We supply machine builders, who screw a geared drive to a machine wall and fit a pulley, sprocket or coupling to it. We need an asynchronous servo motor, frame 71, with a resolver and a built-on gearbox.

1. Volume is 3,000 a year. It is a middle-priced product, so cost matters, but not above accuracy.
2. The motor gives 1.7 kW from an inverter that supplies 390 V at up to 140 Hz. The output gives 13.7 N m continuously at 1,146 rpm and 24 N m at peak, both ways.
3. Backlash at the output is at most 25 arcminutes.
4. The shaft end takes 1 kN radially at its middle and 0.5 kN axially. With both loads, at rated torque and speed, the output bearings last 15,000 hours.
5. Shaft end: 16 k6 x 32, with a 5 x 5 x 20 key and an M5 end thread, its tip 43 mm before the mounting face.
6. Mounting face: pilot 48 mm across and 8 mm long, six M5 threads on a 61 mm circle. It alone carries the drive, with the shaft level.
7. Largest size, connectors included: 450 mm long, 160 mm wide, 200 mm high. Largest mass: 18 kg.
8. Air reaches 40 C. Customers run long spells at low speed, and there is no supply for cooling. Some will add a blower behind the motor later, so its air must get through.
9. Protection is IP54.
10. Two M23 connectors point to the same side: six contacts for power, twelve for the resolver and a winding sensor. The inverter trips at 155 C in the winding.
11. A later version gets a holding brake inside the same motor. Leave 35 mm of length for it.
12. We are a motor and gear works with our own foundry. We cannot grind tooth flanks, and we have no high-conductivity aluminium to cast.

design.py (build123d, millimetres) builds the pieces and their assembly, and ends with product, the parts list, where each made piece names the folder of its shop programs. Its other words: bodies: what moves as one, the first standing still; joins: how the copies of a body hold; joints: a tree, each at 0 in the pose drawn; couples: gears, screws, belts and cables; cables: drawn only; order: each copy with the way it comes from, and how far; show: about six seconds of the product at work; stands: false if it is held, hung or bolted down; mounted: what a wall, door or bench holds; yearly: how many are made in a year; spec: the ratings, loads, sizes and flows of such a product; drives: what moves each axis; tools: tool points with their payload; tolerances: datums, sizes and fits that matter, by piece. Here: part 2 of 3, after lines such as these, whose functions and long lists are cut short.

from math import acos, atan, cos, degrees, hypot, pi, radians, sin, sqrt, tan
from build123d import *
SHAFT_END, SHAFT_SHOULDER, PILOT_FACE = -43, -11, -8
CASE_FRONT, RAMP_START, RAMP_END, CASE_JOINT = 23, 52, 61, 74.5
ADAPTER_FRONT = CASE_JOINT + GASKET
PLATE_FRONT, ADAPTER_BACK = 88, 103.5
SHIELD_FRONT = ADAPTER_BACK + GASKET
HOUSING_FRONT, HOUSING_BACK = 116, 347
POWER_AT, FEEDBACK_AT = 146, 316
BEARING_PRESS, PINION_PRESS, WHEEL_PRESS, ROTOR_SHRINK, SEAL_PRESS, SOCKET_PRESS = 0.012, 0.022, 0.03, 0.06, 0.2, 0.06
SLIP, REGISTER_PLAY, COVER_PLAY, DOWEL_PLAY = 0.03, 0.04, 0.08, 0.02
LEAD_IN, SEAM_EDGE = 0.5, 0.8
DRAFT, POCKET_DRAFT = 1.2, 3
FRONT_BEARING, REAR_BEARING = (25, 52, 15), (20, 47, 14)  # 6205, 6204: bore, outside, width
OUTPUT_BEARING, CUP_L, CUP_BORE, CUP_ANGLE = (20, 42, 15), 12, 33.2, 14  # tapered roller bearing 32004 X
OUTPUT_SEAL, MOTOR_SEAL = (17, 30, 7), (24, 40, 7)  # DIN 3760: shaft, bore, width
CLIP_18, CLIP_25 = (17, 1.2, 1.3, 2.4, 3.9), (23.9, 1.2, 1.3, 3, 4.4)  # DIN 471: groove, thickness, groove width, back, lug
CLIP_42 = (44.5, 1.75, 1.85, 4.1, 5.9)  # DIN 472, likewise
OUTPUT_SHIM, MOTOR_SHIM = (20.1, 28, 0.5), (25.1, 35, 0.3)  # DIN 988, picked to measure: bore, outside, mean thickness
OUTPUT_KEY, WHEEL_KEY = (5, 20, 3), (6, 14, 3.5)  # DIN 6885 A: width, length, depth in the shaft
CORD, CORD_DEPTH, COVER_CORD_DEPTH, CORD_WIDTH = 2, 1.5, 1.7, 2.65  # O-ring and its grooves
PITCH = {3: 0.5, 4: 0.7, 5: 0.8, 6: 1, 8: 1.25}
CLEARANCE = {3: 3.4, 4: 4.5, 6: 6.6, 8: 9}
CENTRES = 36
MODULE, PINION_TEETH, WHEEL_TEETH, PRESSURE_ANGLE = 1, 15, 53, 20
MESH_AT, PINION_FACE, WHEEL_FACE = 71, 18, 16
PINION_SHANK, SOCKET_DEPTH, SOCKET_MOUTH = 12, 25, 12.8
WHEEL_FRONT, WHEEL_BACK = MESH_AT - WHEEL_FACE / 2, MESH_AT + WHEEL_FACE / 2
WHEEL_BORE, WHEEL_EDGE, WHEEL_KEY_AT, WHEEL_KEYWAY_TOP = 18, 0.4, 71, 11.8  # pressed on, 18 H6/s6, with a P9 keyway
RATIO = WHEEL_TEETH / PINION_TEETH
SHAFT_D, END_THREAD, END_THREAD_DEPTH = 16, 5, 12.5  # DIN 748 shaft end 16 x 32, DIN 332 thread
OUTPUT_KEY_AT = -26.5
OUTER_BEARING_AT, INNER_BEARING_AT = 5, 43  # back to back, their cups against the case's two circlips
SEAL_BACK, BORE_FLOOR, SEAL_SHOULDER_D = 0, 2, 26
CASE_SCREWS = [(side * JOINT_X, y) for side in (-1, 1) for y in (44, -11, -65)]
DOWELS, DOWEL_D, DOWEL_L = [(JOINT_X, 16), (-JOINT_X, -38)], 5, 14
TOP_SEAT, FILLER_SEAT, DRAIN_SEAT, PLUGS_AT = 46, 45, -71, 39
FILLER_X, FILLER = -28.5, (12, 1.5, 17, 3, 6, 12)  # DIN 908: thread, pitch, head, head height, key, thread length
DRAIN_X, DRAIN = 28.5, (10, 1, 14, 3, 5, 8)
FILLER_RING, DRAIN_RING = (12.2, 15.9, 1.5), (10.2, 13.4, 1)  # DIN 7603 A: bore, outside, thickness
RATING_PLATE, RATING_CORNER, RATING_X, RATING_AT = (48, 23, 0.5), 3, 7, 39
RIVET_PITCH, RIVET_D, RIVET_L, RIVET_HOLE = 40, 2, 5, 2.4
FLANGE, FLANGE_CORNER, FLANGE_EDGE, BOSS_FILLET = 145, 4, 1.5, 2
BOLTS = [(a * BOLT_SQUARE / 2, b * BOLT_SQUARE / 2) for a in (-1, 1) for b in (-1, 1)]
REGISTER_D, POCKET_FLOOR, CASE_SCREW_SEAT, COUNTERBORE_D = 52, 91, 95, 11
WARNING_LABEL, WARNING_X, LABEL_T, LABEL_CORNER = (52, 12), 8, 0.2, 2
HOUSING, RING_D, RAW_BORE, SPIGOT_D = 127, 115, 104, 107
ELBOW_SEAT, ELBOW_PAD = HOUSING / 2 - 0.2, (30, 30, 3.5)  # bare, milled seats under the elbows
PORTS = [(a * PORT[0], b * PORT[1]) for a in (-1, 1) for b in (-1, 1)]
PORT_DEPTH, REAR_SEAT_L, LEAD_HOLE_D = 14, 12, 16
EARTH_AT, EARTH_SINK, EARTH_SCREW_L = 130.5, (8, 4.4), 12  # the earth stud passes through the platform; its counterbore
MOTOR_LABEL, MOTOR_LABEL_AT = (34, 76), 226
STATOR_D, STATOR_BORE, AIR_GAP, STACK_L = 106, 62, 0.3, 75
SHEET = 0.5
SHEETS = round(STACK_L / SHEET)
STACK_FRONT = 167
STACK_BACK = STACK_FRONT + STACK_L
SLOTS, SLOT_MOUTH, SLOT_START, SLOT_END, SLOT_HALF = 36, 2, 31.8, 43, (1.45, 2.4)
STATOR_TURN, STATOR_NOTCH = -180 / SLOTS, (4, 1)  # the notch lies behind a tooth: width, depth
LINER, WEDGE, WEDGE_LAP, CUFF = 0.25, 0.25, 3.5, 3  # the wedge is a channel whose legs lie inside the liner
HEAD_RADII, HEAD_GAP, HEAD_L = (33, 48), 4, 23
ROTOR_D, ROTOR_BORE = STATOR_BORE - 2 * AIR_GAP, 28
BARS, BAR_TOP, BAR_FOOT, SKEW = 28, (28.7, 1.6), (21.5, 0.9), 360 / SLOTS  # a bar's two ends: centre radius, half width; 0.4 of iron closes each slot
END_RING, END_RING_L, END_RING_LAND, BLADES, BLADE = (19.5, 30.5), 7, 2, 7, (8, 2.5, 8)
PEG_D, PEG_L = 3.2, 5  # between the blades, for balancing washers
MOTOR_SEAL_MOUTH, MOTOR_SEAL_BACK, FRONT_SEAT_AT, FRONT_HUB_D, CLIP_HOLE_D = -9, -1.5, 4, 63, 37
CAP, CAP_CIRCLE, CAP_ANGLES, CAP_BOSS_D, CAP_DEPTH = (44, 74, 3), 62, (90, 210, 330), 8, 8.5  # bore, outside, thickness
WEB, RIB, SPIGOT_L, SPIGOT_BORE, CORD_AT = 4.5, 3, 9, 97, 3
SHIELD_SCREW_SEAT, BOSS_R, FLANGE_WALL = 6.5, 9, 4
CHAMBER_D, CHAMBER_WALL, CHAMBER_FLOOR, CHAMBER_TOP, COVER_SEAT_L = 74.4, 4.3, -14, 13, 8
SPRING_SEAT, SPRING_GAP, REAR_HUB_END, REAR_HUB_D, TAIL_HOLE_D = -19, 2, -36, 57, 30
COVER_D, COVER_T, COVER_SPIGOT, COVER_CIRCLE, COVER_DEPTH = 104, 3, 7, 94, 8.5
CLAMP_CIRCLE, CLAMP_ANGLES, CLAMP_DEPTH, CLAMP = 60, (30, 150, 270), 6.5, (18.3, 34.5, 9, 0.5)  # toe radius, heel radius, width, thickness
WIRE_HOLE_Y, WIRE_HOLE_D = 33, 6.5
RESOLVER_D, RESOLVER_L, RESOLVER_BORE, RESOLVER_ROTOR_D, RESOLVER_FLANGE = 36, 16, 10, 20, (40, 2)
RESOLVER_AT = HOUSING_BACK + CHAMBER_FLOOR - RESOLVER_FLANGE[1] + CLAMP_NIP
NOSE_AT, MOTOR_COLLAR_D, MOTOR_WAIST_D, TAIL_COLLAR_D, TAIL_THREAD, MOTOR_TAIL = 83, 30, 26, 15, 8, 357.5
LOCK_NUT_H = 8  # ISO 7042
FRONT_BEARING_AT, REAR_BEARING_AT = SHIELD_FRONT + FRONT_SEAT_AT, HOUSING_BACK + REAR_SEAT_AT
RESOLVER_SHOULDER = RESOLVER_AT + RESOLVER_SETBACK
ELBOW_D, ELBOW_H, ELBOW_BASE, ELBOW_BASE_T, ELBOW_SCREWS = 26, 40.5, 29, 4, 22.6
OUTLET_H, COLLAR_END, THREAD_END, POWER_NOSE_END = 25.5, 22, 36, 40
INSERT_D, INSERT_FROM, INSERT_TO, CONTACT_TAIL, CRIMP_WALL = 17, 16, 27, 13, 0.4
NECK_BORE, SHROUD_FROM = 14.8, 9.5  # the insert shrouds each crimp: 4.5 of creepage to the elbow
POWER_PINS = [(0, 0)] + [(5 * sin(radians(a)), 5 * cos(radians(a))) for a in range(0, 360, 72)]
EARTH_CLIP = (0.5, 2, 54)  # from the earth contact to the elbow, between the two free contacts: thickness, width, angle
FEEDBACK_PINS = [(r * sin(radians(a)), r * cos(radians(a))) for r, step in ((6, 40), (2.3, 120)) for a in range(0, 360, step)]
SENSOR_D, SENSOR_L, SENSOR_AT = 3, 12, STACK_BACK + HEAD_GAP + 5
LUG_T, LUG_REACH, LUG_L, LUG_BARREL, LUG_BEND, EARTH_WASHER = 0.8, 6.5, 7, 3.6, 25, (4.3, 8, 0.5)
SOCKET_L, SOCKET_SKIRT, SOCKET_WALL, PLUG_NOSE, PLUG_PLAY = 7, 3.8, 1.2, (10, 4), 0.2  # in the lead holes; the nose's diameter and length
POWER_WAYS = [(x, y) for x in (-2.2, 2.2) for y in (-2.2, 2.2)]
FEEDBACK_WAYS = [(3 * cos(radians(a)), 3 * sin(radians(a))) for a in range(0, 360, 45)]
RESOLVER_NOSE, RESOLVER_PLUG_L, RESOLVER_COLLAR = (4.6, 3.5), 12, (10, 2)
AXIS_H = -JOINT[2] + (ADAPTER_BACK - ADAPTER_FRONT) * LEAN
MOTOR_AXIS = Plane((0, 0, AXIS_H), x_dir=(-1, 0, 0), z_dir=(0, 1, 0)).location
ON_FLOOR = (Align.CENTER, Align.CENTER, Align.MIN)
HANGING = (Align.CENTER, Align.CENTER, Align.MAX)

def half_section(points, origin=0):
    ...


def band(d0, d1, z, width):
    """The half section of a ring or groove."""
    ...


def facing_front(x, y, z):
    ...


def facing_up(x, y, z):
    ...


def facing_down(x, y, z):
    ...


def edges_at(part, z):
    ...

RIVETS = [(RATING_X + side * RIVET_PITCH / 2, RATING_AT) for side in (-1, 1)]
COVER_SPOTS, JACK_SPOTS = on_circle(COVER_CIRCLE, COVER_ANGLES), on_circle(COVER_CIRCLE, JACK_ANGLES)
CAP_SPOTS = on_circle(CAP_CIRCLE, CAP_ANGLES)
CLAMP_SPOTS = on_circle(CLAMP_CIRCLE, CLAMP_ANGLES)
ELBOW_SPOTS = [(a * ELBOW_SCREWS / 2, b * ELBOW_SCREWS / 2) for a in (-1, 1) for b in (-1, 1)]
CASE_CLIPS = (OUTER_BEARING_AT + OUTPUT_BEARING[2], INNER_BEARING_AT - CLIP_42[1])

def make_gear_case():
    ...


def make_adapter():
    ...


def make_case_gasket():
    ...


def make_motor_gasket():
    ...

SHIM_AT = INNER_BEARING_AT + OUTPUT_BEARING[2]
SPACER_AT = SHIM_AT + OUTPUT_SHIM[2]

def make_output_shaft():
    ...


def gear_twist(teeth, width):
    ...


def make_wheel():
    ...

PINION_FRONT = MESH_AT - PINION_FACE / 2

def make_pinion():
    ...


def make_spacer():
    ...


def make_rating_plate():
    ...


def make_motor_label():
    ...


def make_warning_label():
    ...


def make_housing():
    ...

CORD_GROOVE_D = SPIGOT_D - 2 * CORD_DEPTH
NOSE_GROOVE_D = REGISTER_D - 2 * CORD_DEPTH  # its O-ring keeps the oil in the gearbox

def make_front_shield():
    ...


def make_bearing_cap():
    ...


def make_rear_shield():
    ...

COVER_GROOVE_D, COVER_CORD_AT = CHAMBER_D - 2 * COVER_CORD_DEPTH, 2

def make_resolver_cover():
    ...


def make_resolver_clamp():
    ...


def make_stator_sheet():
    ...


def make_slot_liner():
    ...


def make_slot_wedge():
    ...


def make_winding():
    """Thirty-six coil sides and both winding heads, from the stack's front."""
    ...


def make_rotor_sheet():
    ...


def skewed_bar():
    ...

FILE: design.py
def end_ring():
    """A short-circuit ring with its stirring blades and balancing pegs, standing on z = 0."""
    (inner, outer), slope = END_RING, END_RING_L * tan(radians(POCKET_DRAFT + 1))
    with BuildPart() as ring:
        revolve(half_section([(inner, 0), (outer, 0), (outer, END_RING_LAND), (outer - slope, END_RING_L, 0.6), (inner + slope, END_RING_L, 0.6)]), Axis.Z)
        with BuildSketch(Plane.XY.offset(END_RING_L)):
            with PolarLocations((inner + outer) / 2, BLADES):
                SlotOverall(*BLADE[:2])
        extrude(amount=BLADE[2], taper=POCKET_DRAFT)
        with BuildSketch(Plane.XY.offset(END_RING_L)):
            with PolarLocations((inner + outer) / 2, BLADES, start_angle=180 / BLADES):
                Circle(PEG_D / 2)
        extrude(amount=PEG_L, taper=POCKET_DRAFT)
    return ring.part


def make_cage():
    with BuildPart() as cage:
        with PolarLocations(0, BARS):
            add(skewed_bar())
        with Locations(facing_front(0, 0, 0), Location((0, 0, STACK_L), SKEW)):
            add(end_ring())
    return cage.part


FRONT_SEAT_R, REAR_SEAT_R = (FRONT_BEARING[0] + BEARING_PRESS) / 2, (REAR_BEARING[0] + BEARING_PRESS) / 2
CORE_SEAT_R, RESOLVER_SEAT_R = (ROTOR_BORE + ROTOR_SHRINK) / 2, (RESOLVER_BORE - SLIP) / 2
NUT_AT = RESOLVER_SHOULDER + RESOLVER_L
MOTOR_GROOVE = FRONT_BEARING_AT - MOTOR_SHIM[2] - CLIP_25[1]
MOTOR_SHAFT = [
    (0, NOSE_AT), (MOTOR_SEAL[0] / 2 - 0.8, NOSE_AT), (MOTOR_SEAL[0] / 2, NOSE_AT + 2), (MOTOR_SEAL[0] / 2, SHIELD_FRONT - 0.5), (FRONT_SEAT_R, SHIELD_FRONT + 0.5),
    (FRONT_SEAT_R, FRONT_BEARING_AT + FRONT_BEARING[2]), (MOTOR_COLLAR_D / 2, FRONT_BEARING_AT + FRONT_BEARING[2], LEAD_IN), (MOTOR_COLLAR_D / 2, STACK_FRONT), (CORE_SEAT_R, STACK_FRONT),
    (CORE_SEAT_R, STACK_BACK + 1), (MOTOR_WAIST_D / 2, STACK_BACK + 4), (MOTOR_WAIST_D / 2, REAR_BEARING_AT, LEAD_IN), (REAR_SEAT_R, REAR_BEARING_AT),
    (REAR_SEAT_R, REAR_BEARING_AT + REAR_BEARING[2] + 1, LEAD_IN), (TAIL_COLLAR_D / 2, REAR_BEARING_AT + REAR_BEARING[2] + 1), (TAIL_COLLAR_D / 2, RESOLVER_SHOULDER, 0.3),
    (RESOLVER_SEAT_R, RESOLVER_SHOULDER), (RESOLVER_SEAT_R, NUT_AT - 3.5, 0.3), (TAIL_THREAD / 2, NUT_AT - 3.5), (TAIL_THREAD / 2, MOTOR_TAIL, 0.8), (0, MOTOR_TAIL)]


def make_motor_shaft():
    with BuildPart() as shaft:
        revolve(half_section(MOTOR_SHAFT, NOSE_AT), Axis.Z)
        revolve(band(CLIP_25[0], MOTOR_COLLAR_D, MOTOR_GROOVE - NOSE_AT, CLIP_25[2]), Axis.Z, mode=Mode.SUBTRACT)
        with Locations(facing_front(0, 0, 0)):
            CounterSinkHole(PINION_SHANK / 2, SOCKET_MOUTH / 2, SOCKET_DEPTH + 2, counter_sink_angle=60)
    return shaft.part


# ---------------------------------------------------------------- Bought parts
def make_ring(bore, outside, width):
    with BuildPart() as ring:
        revolve(band(bore, outside, 0, width), Axis.Z)
    return ring.part


def make_inner_ring(bore, outside, width):
    edge = bore / 2 + 0.16 * (outside - bore)
    with BuildPart() as ring:
        revolve(half_section([(bore / 2, 0, 0.6), (edge, 0), (edge, width), (bore / 2, width, 0.6)]), Axis.Z)
    return ring.part


def make_outer_ring(bore, outside, width):
    edge = bore / 2 + 0.17 * (outside - bore)
    with BuildPart() as ring:
        revolve(half_section([(edge, 0), (outside / 2, 0, 0.6), (outside / 2, width, 0.6), (edge, width)]), Axis.Z)
    return ring.part


def raceway(z):
    """The cup's inside radius, from its back face."""
    return CUP_BORE / 2 + z * tan(radians(CUP_ANGLE))


def make_cone():
    """The inner ring with its rollers and cage, from its small end."""
    bore, _, width = OUTPUT_BEARING
    r, start, end = bore / 2, 1, CUP_L + 0.5
    with BuildPart() as cone:
        revolve(half_section([(r, 0, 0.6), (r + 3, 0), (r + 3, start), (raceway(start) - 0.1, start), (raceway(end) - 0.1, end), (r + 4.5, end), (r + 4.5, width), (r, width, 0.6)]), Axis.Z)
    return cone.part


def make_cup():
    r = OUTPUT_BEARING[1] / 2
    with BuildPart() as cup:
        revolve(half_section([(raceway(0), 0), (r, 0, 0.6), (r, CUP_L, 0.3), (raceway(CUP_L), CUP_L)]), Axis.Z)
    return cup.part


def make_lip_seal(shaft, bore, width):
    """Its closed side is at z = 0; the lip is drawn 0.15 into the shaft."""
    r, rim = shaft / 2, (bore + SEAL_PRESS) / 2
    with BuildPart() as seal:
        revolve(half_section([(r + 0.4, 0), (r + 2.2, 0), (r + 2.6, 0.5), (rim - 2.6, 0.5), (rim - 2.2, 0), (rim, 0, 0.4), (rim, width, 0.5), (rim - 1.5, width), (rim - 1.5, 2), (r + 2, 2),
                              (r + 2, width - 1), (r + 0.8, width - 1), (r - 0.15, width - 2.2), (r + 0.7, 2)]), Axis.Z)
    return seal.part


def make_circlip(size, inside=False):
    groove, thickness, _, back, lug = size
    r, way = groove / 2, -1 if inside else 1
    with BuildPart() as clip:
        with BuildSketch():
            with Locations((-back / 4 * way, 0)):
                Circle(r + way * back * 0.75)
            if inside:
                Circle(r)
                with Locations((back / 4, 0)):
                    Circle(r - back * 0.75, mode=Mode.SUBTRACT)
            with PolarLocations(r + way * lug * 0.55, 2, start_angle=-degrees((lug * 0.45 + 1.5) / r), angular_range=2 * degrees((lug * 0.45 + 1.5) / r), endpoint=True):
                Circle(lug * 0.45)
                Circle(1, mode=Mode.SUBTRACT)
            if not inside:
                Circle(r, mode=Mode.SUBTRACT)
            Rectangle(groove, 2, align=(Align.MIN, Align.CENTER), mode=Mode.SUBTRACT)
        extrude(amount=thickness)
    return clip.part


def make_key(width, length, _):
    with BuildPart() as key:
        with BuildSketch():
            SlotOverall(length, width)
        extrude(amount=width)
        chamfer(key.edges().filter_by(Axis.Z, reverse=True), 0.25)
    return key.part


def make_o_ring(bore, cord):
    with BuildPart() as ring:
        Torus((bore + cord) / 2, cord / 2)
    return ring.part


def make_wave_spring():
    """Four waves, 3.6 high when free; drawn only 0.3 higher than their gap."""
    strip = 0.55
    rise = (SPRING_GAP + 0.3 - strip) / 2
    with BuildPart() as spring:
        rims = [Edge.make_spline([Vector(r * cos(radians(a)), r * sin(radians(a)), rise * (1 + cos(radians(4 * a))) - 0.15) for a in range(0, 360, 15)], periodic=True) for r in (20, REAR_BEARING[1] / 2 + 0.03)]
        add(Solid.extrude(Face.make_surface_from_curves(*rims), (0, 0, strip)))
    return spring.part


def shank(d, length):
    return [(0, -length), (d * 0.4, -length), (d / 2, d * 0.1 - length), (d / 2, 0)]


def socket(across, top, depth):
    with BuildSketch(Plane.XY.offset(top)) as hexagon:
        RegularPolygon(across / 2, 6, major_radius=False)
    extrude(hexagon.sketch, -depth, mode=Mode.SUBTRACT)


def make_cap_screw(d, length):
    head, key = {3: (5.5, 2.5), 4: (7, 3), 6: (10, 5)}[d]
    with BuildPart() as screw:
        revolve(half_section([*shank(d, length), (head / 2, 0), (head / 2, d, d / 12), (0, d)]), Axis.Z)
        socket(key, d, d * 0.55)
    return screw.part


def make_button_screw(d, length):
    head, height, key = {3: (5.7, 1.65, 2), 4: (7.6, 2.2, 2.5)}[d]
    dome = [(head / 2 * r, height * z) for r, z in ((1, 0), (1, 0.15), (0.91, 0.4), (0.7, 0.76), (0.44, 1), (0, 1))]
    with BuildPart() as screw:
        revolve(half_section([*shank(d, length), *dome]), Axis.Z)
        socket(key, height, height * 0.6)
    return screw.part


def hexagon_head(across, height):
    with BuildPart() as head:
        with BuildSketch():
            RegularPolygon(across / 2, 6, major_radius=False)
        extrude(amount=height)
        revolve(half_section([(0, 0), (across / 2, 0), (across / 2 + 1.1, 0.8), (across / 2 + 1.1, height - 0.8), (across / 2, height), (0, height)]), Axis.Z, mode=Mode.INTERSECT)
    return head.part


def make_hex_bolt(d, length):
    with BuildPart() as bolt:
        add(hexagon_head(13, 5.3))
        revolve(half_section([*shank(d, length), (0, 0)]), Axis.Z)
    return bolt.part


def make_lock_nut():
    with BuildPart() as nut:
        add(hexagon_head(13, 6.8))
        revolve(half_section([(0, 6.8), (6.1, 6.8), (6.1, LOCK_NUT_H, 0.9), (0, LOCK_NUT_H)]), Axis.Z)
        Hole(TAIL_THREAD / 2)
    return nut.part


def make_earth_nut():
    with BuildPart() as nut:
        with BuildSketch():
            RegularPolygon(7 / 2, 6, major_radius=False)
            Circle(4 / 2, mode=Mode.SUBTRACT)
        extrude(amount=3.2)
    return nut.part


def make_dowel():
    with BuildPart() as dowel:
        Cylinder(DOWEL_D / 2, DOWEL_L, align=ON_FLOOR)
        chamfer(dowel.edges().filter_by(GeomType.CIRCLE), LEAD_IN)
    return dowel.part


def make_plug(d, _, head, height, key, length):
    with BuildPart() as plug:
        revolve(half_section([*shank(d, length), (head / 2, 0), (head / 2, height), (0, height)]), Axis.Z)
        fillet(plug.edges().group_by(Axis.Z)[-1], 1)
        socket(key, height, key)
    return plug.part


def make_drive_rivet():
    with BuildPart() as rivet:
        revolve(half_section([*shank(RIVET_D + 0.06, RIVET_L), (1.85, 0), (1.85, 0.4), (1.1, 1.1), (0, 1.3)]), Axis.Z)
    return rivet.part


def make_resolver_stator():
    flange, lip = RESOLVER_FLANGE
    bore = RESOLVER_ROTOR_D / 2 + AIR_GAP
    with BuildPart() as stator:
        revolve(half_section([(bore + 2, 0), (flange / 2, 0, 0.4), (flange / 2, lip), (RESOLVER_D / 2, lip), (RESOLVER_D / 2, RESOLVER_L, 0.5), (bore + 2, RESOLVER_L),
                              (bore + 2, RESOLVER_L - 2), (bore, RESOLVER_L - 2), (bore, 2), (bore + 2, 2)]), Axis.Z)
    return stator.part


def make_resolver_rotor():
    bore, hub, core = RESOLVER_BORE / 2, TAIL_COLLAR_D / 2, RESOLVER_ROTOR_D / 2
    with BuildPart() as rotor:
        revolve(half_section([(bore, 0, 0.5), (hub, 0), (hub, 2), (core, 2), (core, 7), (core - 1.5, 7), (core - 1.5, 9), (core, 9), (core, RESOLVER_L - 2), (hub, RESOLVER_L - 2),
                              (hub, RESOLVER_L), (bore, RESOLVER_L)]), Axis.Z)
    return rotor.part


def plug_nose(d, play=0):
    """A round nose with the flat that keys it."""
    with BuildSketch() as nose:
        Circle((d + play) / 2)
        with Locations((0.42 * d + play / 2, 0)):
            Rectangle(d, d, align=(Align.MIN, Align.CENTER), mode=Mode.SUBTRACT)
    return nose.sketch


def make_lead_socket(ways):
    """From its face, level with the elbow's seat; its skirt keeps the leads off the hole's edge."""
    r, foot = (LEAD_HOLE_D + SOCKET_PRESS) / 2, -SOCKET_L - SOCKET_SKIRT
    with BuildPart() as body:
        revolve(half_section([(0, 0), (LEAD_HOLE_D / 2 + LEAD_IN, 0), (r, -LEAD_IN), (r, foot, LEAD_IN), (r - SOCKET_WALL, foot, 0.3), (r - SOCKET_WALL, -SOCKET_L), (0, -SOCKET_L)]), Axis.Z)
        extrude(plug_nose(PLUG_NOSE[0], PLUG_PLAY), -PLUG_NOSE[1], mode=Mode.SUBTRACT)
        with Locations(*[(x, y, -PLUG_NOSE[1]) for x, y in ways]):
            Hole(0.6, 2)
    return body.part


def make_lead_plug():
    """It sits in the elbow's foot and goes into the socket as the elbow is set down."""
    r = (LEAD_HOLE_D + SOCKET_PRESS) / 2
    with BuildPart() as body:
        revolve(half_section([(0, 0), (r, 0), (r, ELBOW_BASE_T, LEAD_IN), (0, ELBOW_BASE_T)]), Axis.Z)
        extrude(plug_nose(PLUG_NOSE[0]), -PLUG_NOSE[1])
        chamfer(edges_at(body, -PLUG_NOSE[1]), LEAD_IN)
    return body.part


def make_resolver_socket():
    """From its face, level with the resolver chamber's floor; its collar lies on the motor's side."""
    r, floor = (WIRE_HOLE_D + SOCKET_PRESS) / 2, SPRING_SEAT - CHAMBER_FLOOR
    with BuildPart() as body:
        revolve(half_section([(0, 0), (r, 0, 0.3), (r, floor), (0, floor)]), Axis.Z)
        with BuildSketch(Plane.XY.offset(floor)):
            SlotOverall(RESOLVER_COLLAR[0], WIRE_HOLE_D - 0.5)
        extrude(amount=-RESOLVER_COLLAR[1])
        extrude(plug_nose(RESOLVER_NOSE[0]), -RESOLVER_NOSE[1], mode=Mode.SUBTRACT)
    return body.part


def make_resolver_plug():
    with BuildPart() as body:
        Cylinder(WIRE_HOLE_D / 2 - PLUG_PLAY, RESOLVER_PLUG_L, align=ON_FLOOR)
        extrude(plug_nose(RESOLVER_NOSE[0]), -RESOLVER_NOSE[1])
        chamfer(edges_at(body, -RESOLVER_NOSE[1]), 0.3)
    return body.part


def make_sensor():
    with BuildPart() as sensor:
        Box(SENSOR_D + 1, SENSOR_D, SENSOR_L, align=(Align.CENTER, Align.MIN, Align.MIN))
        fillet(sensor.edges().filter_by(Axis.Z), 0.8)
    return sensor.part


def make_earth_lug():
    with BuildPart() as lug:
        with BuildSketch():
            Circle(4)
            Rectangle(LUG_BARREL, LUG_REACH + 1.2, align=(Align.CENTER, Align.MIN))
            Circle(4.3 / 2, mode=Mode.SUBTRACT)
        extrude(amount=LUG_T)
        with Locations(Location((0, LUG_REACH, LUG_BARREL / 2), (LUG_BEND - 90, 0, 0))):
            Cylinder(LUG_BARREL / 2, LUG_L, align=ON_FLOOR)
    return lug.part


OUTLET = Plane((0, 0, OUTLET_H), x_dir=(0, 1, 0), z_dir=(1, 0, 0)).location
ELBOW_RING = (18, 1.5)
ELBOW_NECK = [(11, 0), (11, 15), (13.3, COLLAR_END - 3.5), (13.3, COLLAR_END - 0.5)]


def make_elbow():
    outlet_axis = Axis((0, 0, OUTLET_H), (1, 0, 0))
    with BuildPart() as elbow:
        with BuildSketch():
            RectangleRounded(ELBOW_BASE, ELBOW_BASE, 3.2)
        extrude(amount=ELBOW_BASE_T)
        Cylinder(ELBOW_D / 2, ELBOW_H, align=ON_FLOOR)
        chamfer(elbow.edges().group_by(Axis.Z)[-1], 0.5)
        with BuildSketch(Plane.XY.offset(ELBOW_BASE_T + 2)):
            with Locations((-ELBOW_D / 2, 0)):
                RectangleRounded(6, 6, 1.5)
        extrude(amount=13)
        revolve(OUTLET * half_section([(0, 0), *ELBOW_NECK, (12.8, COLLAR_END), (0, COLLAR_END)]), outlet_axis)
        with BuildSketch(Plane.XY.offset(OUTLET_H)):
            Polygon(*[(z, side * (r + 0.2)) for side in (1, -1) for r, z in ELBOW_NECK[::side]], align=None)
        extrude(amount=0.2, both=True)  # the die's seam
        with Locations(*[Location((16.6, 12.8 * sin(radians(a)), OUTLET_H + 12.8 * cos(radians(a))), (-a, 0, 0)) for a in (-90, 0, 90)]):
            Cylinder(2.1, 3, align=HANGING)
            Hole(1.1, 0.6)
        with Locations(*[(x, y, ELBOW_BASE_T) for x, y in ELBOW_SPOTS]):
            Cylinder(2.92, ELBOW_H, align=ON_FLOOR, mode=Mode.SUBTRACT)
        revolve(half_section([(0, 0), (LEAD_HOLE_D / 2, 0), (LEAD_HOLE_D / 2, ELBOW_BASE_T), (10.5, ELBOW_BASE_T + 3), (10.5, ELBOW_H - 3), (0, ELBOW_H - 3)]), Axis.Z, mode=Mode.SUBTRACT)
        revolve(OUTLET * half_section([(0, 0), (NECK_BORE / 2, 0), (NECK_BORE / 2, INSERT_FROM), (10, INSERT_FROM), (10, COLLAR_END), (0, COLLAR_END)]), outlet_axis, mode=Mode.SUBTRACT)
        revolve(band(ELBOW_RING[0] - 0.5, ELBOW_RING[0] + 3.5, 0, 1.15), Axis.Z, mode=Mode.SUBTRACT)
        with Locations(*ELBOW_SPOTS):
            Hole(CLEARANCE[3] / 2)
    return elbow.part


def make_shell(end, collar):
    """The M23 x 1 threaded sleeve, along z from the elbow's axis."""
    crests = [(11.5 - 0.5 * (k % 2), COLLAR_END + collar + k / 2) for k in range(1, 2 * (THREAD_END - COLLAR_END - collar))]
    nose = [(10.5, THREAD_END), (10.5, end, 0.3)] if end > THREAD_END else [(10.5, end)]
    with BuildPart() as shell:
        revolve(half_section([(INSERT_D / 2, INSERT_FROM), (10, INSERT_FROM), (10, COLLAR_END), (12.4, COLLAR_END), (12.4, COLLAR_END + collar - 0.5, 0.4), (11, COLLAR_END + collar - 0.5),
                              *crests, *nose, (9.5, end), (9.5, INSERT_TO), (INSERT_D / 2, INSERT_TO)]), Axis.Z)
    return shell.part


def make_earth_clip():
    thickness, width, angle = EARTH_CLIP
    with BuildPart() as clip:
        with BuildSketch(Plane.XY.offset(INSERT_FROM - width)):
            Rectangle(NECK_BORE, thickness, rotation=angle, align=(Align.MIN, Align.CENTER))
            Circle(NECK_BORE / 2, mode=Mode.INTERSECT)
            Circle(1 + CRIMP_WALL, mode=Mode.SUBTRACT)
        extrude(amount=width)
    return clip.part


def make_insert(pins, pin_d, shrouded=False):
    with BuildPart() as insert:
        with BuildSketch(Plane.XY.offset(INSERT_FROM)):
            Circle(INSERT_D / 2)
            with Locations(*pins):
                Circle(pin_d / 2, mode=Mode.SUBTRACT)
        extrude(amount=INSERT_TO - INSERT_FROM)
        if shrouded:
            with BuildSketch(Plane.XY.offset(SHROUD_FROM)):
                Circle(NECK_BORE / 2)
                with Locations(*pins):
                    Circle(pin_d / 2 + CRIMP_WALL, mode=Mode.SUBTRACT)
            extrude(amount=INSERT_FROM - SHROUD_FROM)
            add(make_earth_clip(), mode=Mode.SUBTRACT)
    return insert.part


def make_contact(d, end):
    with BuildPart() as contact:
        revolve(half_section([(0, CONTACT_TAIL), (d / 2 + CRIMP_WALL, CONTACT_TAIL), (d / 2 + CRIMP_WALL, INSERT_FROM), (d / 2, INSERT_FROM), (d / 2, end, d / 3), (0, end)]), Axis.Z)
    return contact.part


# ---------------------------------------------------------------- Places
def at(station, x=0, y=0, turn=0):
    return MOTOR_AXIS * Location((x, y, station), turn)


def on_output(station, turn=90):
    return at(station, 0, -CENTRES, turn)


def from_front(station, x=0, y=0):
    return MOTOR_AXIS * facing_front(x, y, station)


def on_top(station, x=0, y=HOUSING / 2):
    return MOTOR_AXIS * facing_up(x, y, station)


def below(station, x, y):
    return MOTOR_AXIS * facing_down(x, y, station)


def on_seat(station):
    return on_top(station, 0, ELBOW_SEAT)


def on_stud(depth):
    """Down the earth stud from the housing's bore, with the lug's tail toward -X."""
    return below(EARTH_AT, 0, EARTH_SEAT - depth) * Rot(0, 0, 90)


def in_keyway(station, key, shaft_d):
    return on_top(station, 0, shaft_d / 2 - key[2] - CENTRES) * Rot(0, 0, 90)


def point(x, y, station):
    return [-x, station, AXIS_H + y]


# Half way across the mesh, a gap of the pinion takes the wheel's top tooth.
WHEEL_LAG = gear_twist(WHEEL_TEETH, WHEEL_FACE) / 2
PINION_TURN = 270 + 180 / PINION_TEETH + WHEEL_LAG * RATIO - gear_twist(PINION_TEETH, PINION_FACE) / 2
ELBOWS = (POWER_AT, FEEDBACK_AT)
EARTH_SEAT = sqrt(SPIGOT_D ** 2 - EARTH_WASHER[1] ** 2) / 2  # the washer's teeth bite into the bare bore
OUTPUT_BEARINGS = (from_front(CASE_CLIPS[0], 0, -CENTRES), on_output(INNER_BEARING_AT))

if __name__ == "__main__":
    stator_sheet, rotor_sheet, liner, wedge = make_stator_sheet(), make_rotor_sheet(), make_slot_liner(), make_slot_wedge()
    m6_long, m6, m3_button, m3, m4_button, m8 = make_cap_screw(6, 30), make_cap_screw(6, 16), make_button_screw(3, 10), make_cap_screw(3, 6), make_button_screw(4, 10), make_hex_bolt(8, 25)
    cone, cup, m4 = make_cone(), make_cup(), make_cap_screw(4, 10)
    clip_42, dowel, rivet, clamp = make_circlip(CLIP_42, True), make_dowel(), make_drive_rivet(), make_resolver_clamp()
    shield_ring, elbow_ring, elbow = make_o_ring(CORD_GROOVE_D, CORD), make_o_ring(*ELBOW_RING), make_elbow()
    power_pin, feedback_pin = make_contact(2, POWER_NOSE_END - 2), make_contact(1, THREAD_END - 2)
    assembly = Compound(children=[
        at(0) * make_gear_case(),  # Gear case-1
        at(CASE_JOINT) * make_case_gasket(),  # Case gasket-1
        at(ADAPTER_FRONT) * make_adapter(),  # Adapter-1
        at(ADAPTER_BACK) * make_motor_gasket(),  # Motor gasket-1
        *[at(CASE_JOINT - DOWEL_L / 2, x, y) * dowel for x, y in DOWELS],  # Dowel
        *[at(CASE_SCREW_SEAT, x, y) * m6_long for x, y in CASE_SCREWS],  # Case screw
        *[at(HOUSING_FRONT, x, y) * m8 for x, y in BOLTS],  # Motor bolt
        on_output(0) * make_output_shaft(),  # Output shaft-1
        in_keyway(OUTPUT_KEY_AT, OUTPUT_KEY, SHAFT_D) * make_key(*OUTPUT_KEY),  # Output key-1
        in_keyway(WHEEL_KEY_AT, WHEEL_KEY, WHEEL_BORE) * make_key(*WHEEL_KEY),  # Wheel key-1
        on_output(SEAL_BACK - OUTPUT_SEAL[2]) * make_lip_seal(*OUTPUT_SEAL),  # Output seal-1
        *[place * cone for place in OUTPUT_BEARINGS],  # Output bearing inner
        *[place * cup for place in OUTPUT_BEARINGS],  # Output bearing outer
        on_output(WHEEL_BACK, 270) * make_circlip(CLIP_18),  # Output shaft circlip-1
        *[on_output(s) * clip_42 for s in CASE_CLIPS],  # Case circlip
        on_output(SHIM_AT) * make_ring(*OUTPUT_SHIM),  # Output shim-1
        on_output(SPACER_AT) * make_spacer(),  # Spacer-1
        on_output(WHEEL_FRONT) * make_wheel(),  # Wheel-1
        on_top(PLUGS_AT, FILLER_X, FILLER_SEAT) * make_ring(*FILLER_RING),  # Filler ring-1
        on_top(PLUGS_AT, FILLER_X, FILLER_SEAT + FILLER_RING[2]) * make_plug(*FILLER),  # Filler plug-1
        below(PLUGS_AT, DRAIN_X, DRAIN_SEAT) * make_ring(*DRAIN_RING),  # Drain ring-1
        below(PLUGS_AT, DRAIN_X, DRAIN_SEAT - DRAIN_RING[2]) * make_plug(*DRAIN),  # Drain plug-1
        on_top(RATING_AT, RATING_X, TOP_SEAT) * make_rating_plate(),  # Rating plate-1
        *[on_top(s, x, TOP_SEAT + RATING_PLATE[2]) * rivet for x, s in RIVETS],  # Drive rivet

        on_top(ADAPTER_BACK, WARNING_X, FLANGE / 2) * Rot(-DRAFT, 0, 0) * Pos(0, WARNING_LABEL[1] / 2 + 1) * make_warning_label(),  # Warning label-1
        at(SHIELD_FRONT) * make_front_shield(),  # Front shield-1
        at(HOUSING_FRONT) * make_housing(),  # Housing-1
        at(HOUSING_BACK) * make_rear_shield(),  # Rear shield-1
        at(HOUSING_BACK + CHAMBER_TOP) * make_resolver_cover(),  # Resolver cover-1
        on_top(MOTOR_LABEL_AT) * make_motor_label(),  # Motor label-1
        *[at(s) * shield_ring for s in (HOUSING_FRONT + CORD_AT + CORD_WIDTH / 2, HOUSING_BACK - CORD_AT - CORD_WIDTH / 2)],  # Shield O-ring
        at(SHIELD_FRONT - CORD_AT - CORD_WIDTH / 2) * make_o_ring(NOSE_GROOVE_D, CORD),  # Nose O-ring-1
        at(HOUSING_BACK + CHAMBER_TOP - COVER_CORD_AT - CORD_WIDTH / 2) * make_o_ring(COVER_GROOVE_D, CORD),  # Cover O-ring-1
        *[from_front(SHIELD_FRONT + SHIELD_SCREW_SEAT, x, y) * m6 for x, y in PORTS],  # Shield screw
        *[at(HOUSING_BACK + WEB, x, y) * m6 for x, y in PORTS],  # Shield screw
        *[at(HOUSING_BACK + CHAMBER_TOP + COVER_T, x, y) * m4_button for x, y in COVER_SPOTS],  # Cover screw
        *[at(STACK_FRONT + k * SHEET, turn=STATOR_TURN) * stator_sheet for k in range(SHEETS)],  # Stator sheet
        *[at(STACK_FRONT - CUFF, turn=STATOR_TURN + k * 360 / SLOTS) * liner for k in range(SLOTS)],  # Slot liner
        *[at(STACK_FRONT - CUFF, turn=STATOR_TURN + k * 360 / SLOTS) * wedge for k in range(SLOTS)],  # Slot wedge
        at(STACK_FRONT, turn=STATOR_TURN) * make_winding(),  # Winding-1
        at(SENSOR_AT, 0, HEAD_RADII[1]) * make_sensor(),  # Temperature sensor-1
        at(NOSE_AT) * make_motor_shaft(),  # Motor shaft-1
        *[at(STACK_FRONT + k * SHEET, turn=SKEW * (k + 0.5) * SHEET / STACK_L) * rotor_sheet for k in range(SHEETS)],  # Rotor sheet
        at(STACK_FRONT) * make_cage(),  # Cage-1
        at(PINION_FRONT, turn=PINION_TURN) * make_pinion(),  # Pinion-1
        from_front(SHIELD_FRONT + MOTOR_SEAL_BACK) * make_lip_seal(*MOTOR_SEAL),  # Motor seal-1
        at(FRONT_BEARING_AT) * make_inner_ring(*FRONT_BEARING),  # Front bearing inner-1
        at(FRONT_BEARING_AT) * make_outer_ring(*FRONT_BEARING),  # Front bearing outer-1
        at(FRONT_BEARING_AT - MOTOR_SHIM[2]) * make_ring(*MOTOR_SHIM),  # Motor shim-1
        at(MOTOR_GROOVE) * make_circlip(CLIP_25),  # Motor shaft circlip-1
        at(FRONT_BEARING_AT + FRONT_BEARING[2]) * make_bearing_cap(),  # Bearing cap-1
        *[at(FRONT_BEARING_AT + FRONT_BEARING[2] + CAP[2], x, y) * m4 for x, y in CAP_SPOTS],  # Cap screw
        at(REAR_BEARING_AT) * make_inner_ring(*REAR_BEARING),  # Rear bearing inner-1
        at(REAR_BEARING_AT) * make_outer_ring(*REAR_BEARING),  # Rear bearing outer-1
        at(REAR_BEARING_AT + REAR_BEARING[2]) * make_wave_spring(),  # Wave spring-1
        at(RESOLVER_AT) * make_resolver_stator(),  # Resolver stator-1
        at(RESOLVER_SHOULDER) * make_resolver_rotor(),  # Resolver rotor-1
        at(NUT_AT) * make_lock_nut(),  # Resolver nut-1
        *[at(HOUSING_BACK + CHAMBER_FLOOR, x, y, a) * clamp for (x, y), a in zip(CLAMP_SPOTS, CLAMP_ANGLES)],  # Resolver clamp
        *[at(HOUSING_BACK + CHAMBER_FLOOR + CLAMP[3], x, y) * m3 for x, y in CLAMP_SPOTS],  # Clamp screw
        on_top(EARTH_AT, 0, HOUSING / 2 - EARTH_SINK[1]) * make_cap_screw(4, EARTH_SCREW_L),  # Earth screw-1
        on_stud(0) * make_ring(*EARTH_WASHER),  # Earth washer-1
        on_stud(EARTH_WASHER[2]) * make_earth_lug(),  # Earth lug-1
        on_stud(EARTH_WASHER[2] + LUG_T) * make_earth_nut(),  # Earth nut-1
        at(HOUSING_BACK + CHAMBER_FLOOR, 0, WIRE_HOLE_Y) * make_resolver_socket(),  # Resolver socket-1
        at(HOUSING_BACK + CHAMBER_FLOOR, 0, WIRE_HOLE_Y) * make_resolver_plug(),  # Resolver plug-1
        *[on_seat(s) * Pos(0, 0, 0.57) * elbow_ring for s in ELBOWS],  # Elbow O-ring
        on_seat(POWER_AT) * make_lead_socket(POWER_WAYS),  # Power socket-1
        on_seat(POWER_AT) * make_lead_plug(),  # Power plug-1
        on_seat(POWER_AT) * elbow,  # Power elbow-1
        on_seat(POWER_AT) * OUTLET * make_shell(POWER_NOSE_END, 2),  # Power shell-1
        on_seat(POWER_AT) * OUTLET * make_insert(POWER_PINS, 2, shrouded=True),  # Power insert-1
        on_seat(POWER_AT) * OUTLET * make_earth_clip(),  # Power earth clip-1
        *[on_seat(POWER_AT) * OUTLET * Pos(u, v) * power_pin for u, v in POWER_PINS],  # Power contact
        on_seat(FEEDBACK_AT) * make_lead_socket(FEEDBACK_WAYS),  # Feedback socket-1
        on_seat(FEEDBACK_AT) * make_lead_plug(),  # Feedback plug-1
        on_seat(FEEDBACK_AT) * elbow,  # Feedback elbow-1
        on_seat(FEEDBACK_AT) * OUTLET * make_shell(THREAD_END, 5),  # Feedback shell-1
        on_seat(FEEDBACK_AT) * OUTLET * make_insert(FEEDBACK_PINS, 1),  # Feedback insert-1
        *[on_seat(FEEDBACK_AT) * OUTLET * Pos(u, v) * feedback_pin for u, v in FEEDBACK_PINS],  # Feedback contact
        *[on_seat(s) * Pos(x, y, ELBOW_BASE_T) * m3_button for s in ELBOWS for x, y in ELBOW_SPOTS],  # Elbow screw
    ])


def copies(name, count, first=1):
    return [f"{name}-{k}" for k in range(first, first + count)]


def made(folder, material, finish, **more):
    return {"folder": folder, "material": material, "finish": finish, **more}


def bought(name, finish, material, grams, **more):
    return {"bought": name, "finish": finish, "material": material, "grams": grams, **more}


def thread(d, pitch, start, end, male=False):
    return {"male": male, "d": d, "pitch": pitch, "from": list(start), "to": list(end)}


PAINT = "#15161c paint"
POWER_PLUG = "M23 angled power receptacle, 6 contacts, 630 V 28 A"
FEEDBACK_PLUG = "M23 angled signal receptacle, 12 contacts, 160 V 7 A"
TAPERED = "tapered roller bearing 32004 X, 20 x 42 x 15"
RESOLVER = "frameless resolver size 15, one pole pair, 10 V 4 kHz"
STATOR_SHEETS, ROTOR_SHEETS = copies("Stator sheet", SHEETS), copies("Rotor sheet", SHEETS)
LINERS, WEDGES = copies("Slot liner", SLOTS), copies("Slot wedge", SLOTS)
POWER_PARTS = ["Power elbow-1", "Power shell-1", "Power insert-1", "Power earth clip-1", *copies("Power contact", len(POWER_PINS))]
FEEDBACK_PARTS = ["Feedback elbow-1", "Feedback shell-1", "Feedback insert-1", *copies("Feedback contact", len(FEEDBACK_PINS))]
FRONT, REAR, UP, DOWN = [0, -1, 0], [0, 1, 0], [0, 0, 1], [0, 0, -1]


def put(names, way=None, travel=None, **more):
    step = {"put": [names] if isinstance(names, str) else names, **more}
    return step if way is None else {**step, "from": way, "travel": travel}


def lead(d, finish, *stops):
    return {"d": d, "finish": finish, "through": [["frame", point(*place), [-x, z, y]] for place, (x, y, z) in stops]}


LEAD_RUN = HEAD_RADII[1] + SENSOR_D / 2  # leads run along the bore at this radius, under the sockets
SOCKET_FOOT, PLUG_TOP = ELBOW_SEAT - SOCKET_L, ELBOW_SEAT + ELBOW_BASE_T


def round_bore(r, angle, station, way):
    """A stop at an angle from the top toward +X, heading on round (1) or back (-1)."""
    a = radians(angle)
    return (r * sin(a), r * cos(a), station), (way * cos(a), -way * sin(a), 0)


def to_socket(side, x, station, r, d):
    """Back to the top from one side, and up into a socket."""
    return [round_bore(r, side * degrees((abs(x) + 3.3 * d) / r), station, -side), ((x, SOCKET_FOOT, station), (0, 1, 0))]


def elbow_lead(station, way, pin, d, finish):
    """From the tail of a contact, round and down to the plug in the elbow's foot."""
    (x, along), across, y, bend = way, -pin[0], ELBOW_SEAT + OUTLET_H + pin[1], 3.3 * d
    return lead(d, finish, ((CONTACT_TAIL, y, station + across), (-1, 0, 0)), ((x + bend, y, station + across), (-1, 0, 0)), ((x, y - bend, station + across), (0, -1, 0)),
                ((x, PLUG_TOP, station + along), (0, -1, 0)))


def phase_lead(way, reach, finish):
    """From the winding head, in a loop that lets the socket be wired above the housing."""
    (x, along), side, bend = way, 1 if way[0] > 0 else -1, 6.2
    station, turn = POWER_AT + along, degrees(bend / LEAD_RUN)
    tip, _ = round_bore(LEAD_RUN, side * (reach + turn), station + bend, side)
    return lead(2, finish, round_bore(HEAD_RADII[1] - 1.5, side * (reach - 15), station + 2 * bend, side), round_bore(LEAD_RUN, side * reach, station + 2 * bend, side), (tip, (0, 0, -1)),
                round_bore(LEAD_RUN, side * reach, station, -side), *to_socket(side, x, station, LEAD_RUN, 2))


def earth_lead():
    (x, along), bend, reach = POWER_WAYS[0], radians(LUG_BEND), 40
    station = POWER_AT + along
    barrel = (-LUG_REACH - LUG_L * cos(bend), EARTH_SEAT - EARTH_WASHER[2] - LUG_BARREL / 2 - LUG_L * sin(bend), EARTH_AT)
    tip, _ = round_bore(LEAD_RUN, -reach - degrees((station - EARTH_AT) / 2 / LEAD_RUN), (station + EARTH_AT) / 2, -1)
    return lead(2, "green plastic", (barrel, (-cos(bend), -sin(bend), 0)), round_bore(LEAD_RUN, -reach, EARTH_AT, -1), (tip, (0, 0, 1)),
                round_bore(LEAD_RUN, -reach, station, 1), *to_socket(-1, x, station, LEAD_RUN, 2))


def in_bundle(k):
    return 1.2 * (k % 3 - 1), 1.2 * (k // 3 - 0.5)


def resolver_lead(k, finish):
    """From the resolver to its plug, under the cover."""
    (x, up), start, end = in_bundle(k), RESOLVER_D / 2 - 3, HOUSING_BACK + CHAMBER_FLOOR + RESOLVER_PLUG_L
    crest = RESOLVER_AT + RESOLVER_L + (WIRE_HOLE_Y - start) / 2 + up
    return lead(1, finish, ((x, start - up, RESOLVER_AT + RESOLVER_L), (0, 0, 1)), ((x, (start + WIRE_HOLE_Y) / 2, crest), (0, 1, 0)), ((x, WIRE_HOLE_Y + up, end), (0, 0, -1)))


def loom_lead(k, finish):
    """From the resolver's socket to the feedback socket, in a bight that lets this be wired above the housing and is too short to reach the shaft."""
    (x, up), inner, outer, reach = in_bundle(k), WIRE_HOLE_Y + 3, LEAD_RUN - 2.5, 18
    station = FEEDBACK_AT + x
    tip, _ = round_bore((inner + outer) / 2, reach + degrees(((outer - inner) / 2 - up) / inner), station, 1)
    return lead(1, finish, ((x, WIRE_HOLE_Y + up, HOUSING_BACK + SPRING_SEAT - RESOLVER_COLLAR[1]), (0, 0, -1)), round_bore(inner + up, reach, station, 1),
                (tip, (tip[0] / hypot(*tip[:2]), tip[1] / hypot(*tip[:2]), 0)), round_bore(outer - up, reach, station, -1), *to_socket(1, 1 - up, station, outer - up, 1.5))


def sensor_lead(side, finish):
    """Along the bore, in a bow that lets the feedback socket be wired above the housing."""
    x, start, station, bow = side * 0.8, SENSOR_AT + SENSOR_L, FEEDBACK_AT - 3, 24
    crest, _ = round_bore(LEAD_RUN, degrees(x / LEAD_RUN) - bow, (start + station - 5) / 2, 1)
    run = [(place, (0, 0, 1)) for place in ((x, LEAD_RUN, start), crest, (x, LEAD_RUN, station - 5))]
    return lead(1, finish, *run, ((x, SOCKET_FOOT, station), (0, 1, 0)))


POWER_CORES = [(0, "green plastic"), (5, "grey plastic"), (3, "black plastic"), (4, "brown plastic")]  # PE, W, U, V: contact, colour, in the order of POWER_WAYS
RESOLVER_CORES = [(1, "red plastic"), (2, "white plastic"), (4, "yellow plastic"), (5, "blue plastic"), (6, "orange plastic"), (7, "black plastic")]
SENSOR_CORES = [(11, "white plastic"), (12, "brown plastic")]


def feedback_lead(contact, finish):
    pin = FEEDBACK_PINS[contact - 1]
    return elbow_lead(FEEDBACK_AT, (-0.8 * pin[1], -pin[0]), pin, 1, finish)


product = {
    "name": "Geared asynchronous servo motor, frame 71",
    "yearly": 3000,
    "pieces": {
        "Gear case": made("gear_case", "cast iron", PAINT),
        "Adapter": made("adapter", "cast iron", PAINT),
        "Case gasket": made("case_gasket", "card", "dark grey card"),
        "Motor gasket": made("motor_gasket", "card", "dark grey card"),
        "Output shaft": made("output_shaft", "steel C45", "steel"),
        "Wheel": made("wheel", "case-hardening steel 16MnCr5", "steel"),
        "Pinion": made("pinion", "case-hardening steel 16MnCr5", "steel"),
        "Spacer": made("spacer", "free-cutting steel 11SMnPb30", "steel"),
        "Rating plate": made("rating_plate", "aluminium 5052-H32", "aluminium"),
        "Motor label": made("motor_label", "PET", "white plastic"),
        "Warning label": made("warning_label", "PET", "white plastic"),
        "Front shield": made("front_shield", "aluminium A380", PAINT),
        "Housing": made("housing", "aluminium 6063-T6", PAINT),
        "Rear shield": made("rear_shield", "aluminium A380", PAINT),
        "Resolver cover": made("resolver_cover", "aluminium A380", PAINT),
        "Bearing cap": made("bearing_cap", "mild steel S235", "zinc steel"),
        "Resolver clamp": made("resolver_clamp", "spring steel", "steel", flexible=True),
        "Stator sheet": made("stator_sheet", "electrical steel M400-50A", "steel"),
        "Rotor sheet": made("rotor_sheet", "electrical steel M400-50A", "steel"),
        "Cage": made("cage", "aluminium A380", "aluminium"),
        "Motor shaft": made("motor_shaft", "steel C45", "steel"),
        "Slot liner": bought("slot liner, aramid laminate 0.25, class H, creased", "white plastic", "PET", 0.6),  # PET stands for the laminate
        "Slot wedge": bought("slot wedge, aramid laminate 0.25, class H, creased to a channel", "white plastic", "PET", 0.2),  # PET stands for the laminate
        # 6.2 A/mm2 and 1.7 ohm a phase: 150 W of copper loss, hot, at the rated 4.4 A.
        "Winding": bought("enamelled copper wire 0.95, class H, wound in coils of 32 turns as a four-pole star winding 390 V 4.4 A 1700 W", "copper", "copper", 1320),  # the wire is bought and wound here; one solid with its resin
        "Temperature sensor": bought("silicon temperature sensor KTY83-110, sleeved, 1 mA", "white plastic", "PET", 1),  # a glass bead in a sleeve
        "Resolver stator": bought(RESOLVER, "steel", "steel", 60),
        "Resolver rotor": bought(RESOLVER, "copper", "steel", 22),
        # The tapered bearings run in the oil; the 6205 and 6204 are ordered as 2Z/C3, stabilised to 150 C and filled for life with polyurea grease for 180 C.
        "Output bearing inner": bought(TAPERED, "steel", "steel", 63),
        "Output bearing outer": bought(TAPERED, "steel", "steel", 35),
        "Front bearing inner": {"bought": "BEARING 6205"},
        "Front bearing outer": {"bought": "BEARING 6205"},
        "Rear bearing inner": {"bought": "BEARING 6204"},
        "Rear bearing outer": {"bought": "BEARING 6204"},
        "Output seal": bought("radial shaft seal DIN 3760 A 17 x 30 x 7 FKM", "black rubber", "rubber FKM", 6),
        "Motor seal": bought("radial shaft seal DIN 3760 A 24 x 40 x 7 FKM", "brown rubber", "rubber FKM", 11),
        "Shield O-ring": {"bought": f"ORING {CORD_GROOVE_D:g}x{CORD}", "material": "rubber FKM"},
        "Nose O-ring": {"bought": f"ORING {NOSE_GROOVE_D:g}x{CORD}", "material": "rubber FKM"},
        "Cover O-ring": {"bought": f"ORING {COVER_GROOVE_D:g}x{CORD}", "material": "rubber FKM"},
        "Elbow O-ring": {"bought": "ORING 18x1.5", "material": "rubber FKM"},
        "Output shaft circlip": bought("circlip DIN 471 18 x 1.2", "blackened steel", "spring steel", 1.1, flexible=True),
        "Motor shaft circlip": bought("circlip DIN 471 25 x 1.2", "blackened steel", "spring steel", 1.9, flexible=True),
        "Case circlip": bought("circlip DIN 472 42 x 1.75", "blackened steel", "spring steel", 5.4, flexible=True),
        "Output shim": bought("shim ring DIN 988 20 x 28 x 0.5", "steel", "steel", 1.2),
        "Motor shim": bought("shim ring DIN 988 25 x 35 x 0.3", "steel", "steel", 1.1),
        "Wave spring": bought("bearing preload wave spring 47 x 40 x 0.55, free height 3.6, 200 N at 2, clings to its bore", "blackened steel", "spring steel", 2, flexible=True),
        "Output key": bought("parallel key DIN 6885 A 5 x 5 x 20", "steel", "steel C45", 3.7),
        "Wheel key": bought("parallel key DIN 6885 A 6 x 6 x 14", "steel", "steel C45", 3.6),
        "Dowel": {"bought": "ISO2338 5x14"},
        # Screws without a lock washer go in with thread lock, which is not listed as a join
        "Case screw": {"bought": "ISO4762 M6x30"},
        "Motor bolt": {"bought": "ISO4017 M8x25", "finish": PAINT},
        "Shield screw": {"bought": "ISO4762 M6x16"},
        "Cover screw": {"bought": "ISO7380 M4x10"},
        "Clamp screw": {"bought": "ISO4762 M3x6"},
        "Cap screw": {"bought": "ISO4762 M4x10"},
        "Earth screw": {"bought": f"ISO4762 M4x{EARTH_SCREW_L}", "finish": "zinc steel"},
        "Earth nut": {"bought": "ISO4032 M4"},
        "Elbow screw": {"bought": "ISO7380 M3x10", "finish": "zinc steel"},
        "Earth washer": bought("serrated lock washer DIN 6798 A 4.3", "zinc steel", "spring steel", 0.1),  # without its teeth
        # The inner plugs are drawn without their contacts and latches
        "Power socket": bought("round keyed crimp socket 16, 3 poles and earth, 630 V 16 A, 150 C", "black plastic", "PPS-GF40", 4),
        "Power plug": bought("round keyed crimp plug 16, 3 poles and earth, 630 V 16 A, 150 C", "black plastic", "PPS-GF40", 3),
        "Feedback socket": bought("round keyed crimp socket 16, 8 poles, 60 V 2 A, 150 C", "black plastic", "PPS-GF40", 3),
        "Feedback plug": bought("round keyed crimp plug 16, 8 poles, 60 V 2 A, 150 C", "black plastic", "PPS-GF40", 2.5),
        "Resolver socket": bought("round keyed panel socket 6.5, 6 poles, 30 V 1.5 A, 150 C", "black plastic", "PPS-GF40", 0.6),
        "Resolver plug": bought("round keyed latching plug 6.5, 6 poles, 30 V 1.5 A, 150 C", "black plastic", "PPS-GF40", 0.8),
        "Resolver nut": bought("all-metal prevailing-torque nut ISO 7042 M8", "zinc steel", "steel", 5, threads=[thread(TAIL_THREAD, PITCH[TAIL_THREAD], (0, 0, 0), (0, 0, LOCK_NUT_H))]),
        "Drive rivet": bought("round head grooved pin ISO 8746 2 x 5, knurled", "steel", "steel", 0.2),
        "Filler plug": bought("screw plug DIN 908 M12 x 1.5", PAINT, "steel", 13, threads=[thread(*FILLER[:2], (0, 0, 0), (0, 0, -FILLER[5]), True)]),
        "Drain plug": bought("screw plug DIN 908 M10 x 1", PAINT, "steel", 7, threads=[thread(*DRAIN[:2], (0, 0, 0), (0, 0, -DRAIN[5]), True)]),
        "Filler ring": bought("sealing ring DIN 7603 A 12 x 16 x 1.5", "copper", "copper", 1.1),
        "Drain ring": bought("sealing ring DIN 7603 A 10 x 13.5 x 1", "copper", "copper", 0.6),
        "Earth lug": bought("ring cable lug M4, angled, 1.5 mm2", "tin", "copper", 1),
        "Power elbow": bought(POWER_PLUG, PAINT, "zinc", 80),
        "Power shell": bought(POWER_PLUG, "#b9ad7a brass", "brass", 25),
        "Power insert": bought(POWER_PLUG, "#2a6a90 plastic", "PA6-GF30 V0", 3),
        "Power earth clip": bought(POWER_PLUG, "tin", "phosphor bronze", 0.05),
        "Power contact": bought(POWER_PLUG, "gold", "brass", 0.8),
        "Feedback elbow": bought(FEEDBACK_PLUG, PAINT, "zinc", 80),
        "Feedback shell": bought(FEEDBACK_PLUG, "#b9ad7a brass", "brass", 23),
        "Feedback insert": bought(FEEDBACK_PLUG, "black plastic", "PA6-GF30 V0", 3),
        "Feedback contact": bought(FEEDBACK_PLUG, "gold", "brass", 0.2),
    },
    "bodies": {
        "frame": ["Gear case-1", "Housing-1"],
        "output": ["Output shaft-1", "Output key-1", "Wheel key-1", "Wheel-1", "Spacer-1", "Output shim-1", *copies("Output bearing inner", 2), "Output shaft circlip-1"],
        "rotor": ["Motor shaft-1", *ROTOR_SHEETS, "Cage-1", "Pinion-1", "Front bearing inner-1", "Rear bearing inner-1", "Motor shim-1", "Motor shaft circlip-1", "Resolver rotor-1", "Resolver nut-1"],
    },
    "joins": [
        *[[sheet, "Housing-1", "press"] for sheet in STATOR_SHEETS],
        *[[a, b, "glue"] for a, b in zip(STATOR_SHEETS, STATOR_SHEETS[1:])],  # baked bonding varnish
        *[[part, "Winding-1", "glue"] for part in (*LINERS, "Temperature sensor-1")],  # impregnating resin
        *[[liner, STATOR_SHEETS[0], "glue"] for liner in LINERS],
        *[[wedge, liner, "glue"] for wedge, liner in zip(WEDGES, LINERS)],
        *[[sheet, "Motor shaft-1", "press"] for sheet in ROTOR_SHEETS],
        *[["Cage-1", sheet, "overmould"] for sheet in ROTOR_SHEETS],
        ["Pinion-1", "Motor shaft-1", "press"], ["Front bearing inner-1", "Motor shaft-1", "press"], ["Rear bearing inner-1", "Motor shaft-1", "press"],
        *[[ring, "Output shaft-1", "press"] for ring in copies("Output bearing inner", 2)], ["Wheel-1", "Output shaft-1", "press"],
        *[[key, "Output shaft-1", "press"] for key in ("Output key-1", "Wheel key-1")],  # tight in P9 keyways; drawn at the nominal size
        *[[clip, "Gear case-1", "snap"] for clip in copies("Case circlip", 2)],
        ["Motor shaft circlip-1", "Motor shaft-1", "snap"], ["Output shaft circlip-1", "Output shaft-1", "snap"],
        ["Wave spring-1", "Rear shield-1", "press"],  # it only clings to the bore by its own spring
        ["Output seal-1", "Gear case-1", "press"], ["Motor seal-1", "Front shield-1", "press"],
        *[[pin, "Gear case-1", "press"] for pin in (*copies("Dowel", 2), *copies("Drive rivet", 2))],  # the m6 dowels are drawn at the nominal size
        *[[f"{kind} socket-1", "Housing-1", "press"] for kind in ("Power", "Feedback")], *[[f"{kind} plug-1", f"{kind} elbow-1", "press"] for kind in ("Power", "Feedback")],
        ["Resolver socket-1", "Rear shield-1", "press"], ["Resolver plug-1", "Resolver socket-1", "press"],
        ["Motor label-1", "Housing-1", "glue"], ["Warning label-1", "Adapter-1", "glue"],
    ],
    "joints": [
        {"name": "output", "type": "hinge", "on": "frame", "moves": "output", "at": point(0, -CENTRES, CASE_FRONT), "axis": REAR},
        {"name": "rotor", "type": "hinge", "on": "frame", "moves": "rotor", "at": point(0, 0, STACK_FRONT), "axis": REAR},
    ],
    "couples": [{"follows": "rotor", "drive": "output", "ratio": -RATIO, "between": ["Pinion-1", "Wheel-1"]}],
    # The motor gives 4 N m at 4050 rpm; the inverter holds its peak to 7 N m, which is what the gearbox bears.
    "drives": [{"joint": "output", "by": ["Winding-1", "Cage-1"], "rated": 13.7, "peak": 24, "speed": round(4050 * 6 / RATIO), "brake": False}],
    "tools": [{"on": "Output shaft-1", "at": point(0, -CENTRES, (SHAFT_END + SHAFT_SHOULDER) / 2), "payload_kg": 100}],
    # Power: 390 V three-phase from the inverter, 4.4 A rated and 8 A peak, on contacts U, V, W (28 A), the power plug (16 A) and 1 mm2 leads to the winding; two contacts free for a brake.
    # PE goes through the same plug to the earth stud in the housing; the earth clip ties it to the power elbow, and both elbows stand on bare seats. Fuses and overload trip are in the inverter's cabinet.
    # Resolver: 10 V 4 kHz, 50 mA from the inverter on feedback contacts 1 and 2; cosine back on 4 and 5, sine on 6 and 7; through the feedback plug, the loom and the resolver plug.
    # Temperature sensor: 1 mA from the inverter on feedback contacts 11 and 12, through the feedback plug. The stop circuit removes torque at the inverter.
    # The inverter trips at 155 C in the winding. All inner leads are insulated with PTFE.
    "cables": [
        *[elbow_lead(POWER_AT, way, POWER_PINS[contact], 2, finish) for way, (contact, finish) in zip(POWER_WAYS, POWER_CORES)],
        earth_lead(), *[phase_lead(way, reach, finish) for way, reach, (_, finish) in zip(POWER_WAYS[1:], (45, 75, 45), POWER_CORES[1:])],
        *[feedback_lead(*core) for core in RESOLVER_CORES + SENSOR_CORES],
        *[run(k, finish) for run in (loom_lead, resolver_lead) for k, (_, finish) in enumerate(RESOLVER_CORES)],
        *[sensor_lead(side, finish) for side, (_, finish) in zip((-1, 1), SENSOR_CORES)],
    ],
    "order": [
        {"group": "stator", "steps": [
            put(STATOR_SHEETS[0]), *[put(sheet, REAR, 2) for sheet in STATOR_SHEETS[1:]],
            put(LINERS, FRONT, 85), put(WEDGES, FRONT, 85), put("Winding-1", in_place="wound"),  # the inserting machine pushes coils and wedges in with one stroke
            put("Temperature sensor-1", UP, 10)]},
        # The sheets are stacked on a keyed arbor; the cage is cast into them, not slid in
        {"group": "core", "steps": [put(ROTOR_SHEETS[0]), *[put(sheet, REAR, 2) for sheet in ROTOR_SHEETS[1:]], put("Cage-1", REAR, 95)]},
        {"group": "front end", "steps": [
            put("Front shield-1"), put(["Front bearing outer-1", "Front bearing inner-1"], REAR, 25), put("Bearing cap-1", REAR, 10), put(copies("Cap screw", 3), REAR, 15),
            put("Shield O-ring-1", REAR, 10)]},
        # With its core shrunk on, the rotor is balanced on its journals to G2.5 by washers riveted on the pegs; they differ from rotor to rotor and are not drawn
        {"group": "rotor", "steps": [
            put("Motor shaft-1"), put("@core", REAR, 215), put(["Rear bearing inner-1", "Rear bearing outer-1"], REAR, 50),
            put("@front end", FRONT, 50), put("Motor shim-1", FRONT, 30), put("Motor shaft circlip-1", FRONT, 30), put("Motor seal-1", FRONT, 25), put("Pinion-1", FRONT, 30)]},
        # The resolver socket goes in with the loom on it, whose free ends are left long.
        {"group": "rear end", "steps": [put("Rear shield-1"), put("Shield O-ring-2", FRONT, 35), put("Wave spring-1", FRONT, 25), put("Resolver socket-1", FRONT, 25)]},
        {"group": "cover", "steps": [put("Resolver cover-1"), put("Cover O-ring-1", FRONT, 8)]},
        {"group": "power receptacle", "steps": [put(POWER_PARTS), put("Power plug-1", DOWN, 6), put("Elbow O-ring-1", DOWN, 8)]},
        {"group": "feedback receptacle", "steps": [put(FEEDBACK_PARTS), put("Feedback plug-1", DOWN, 6), put("Elbow O-ring-2", DOWN, 8)]},
        {"group": "output", "steps": [put("Output shaft-1"), put(["Output bearing inner-1", "Output bearing outer-1"], REAR, 80)]},
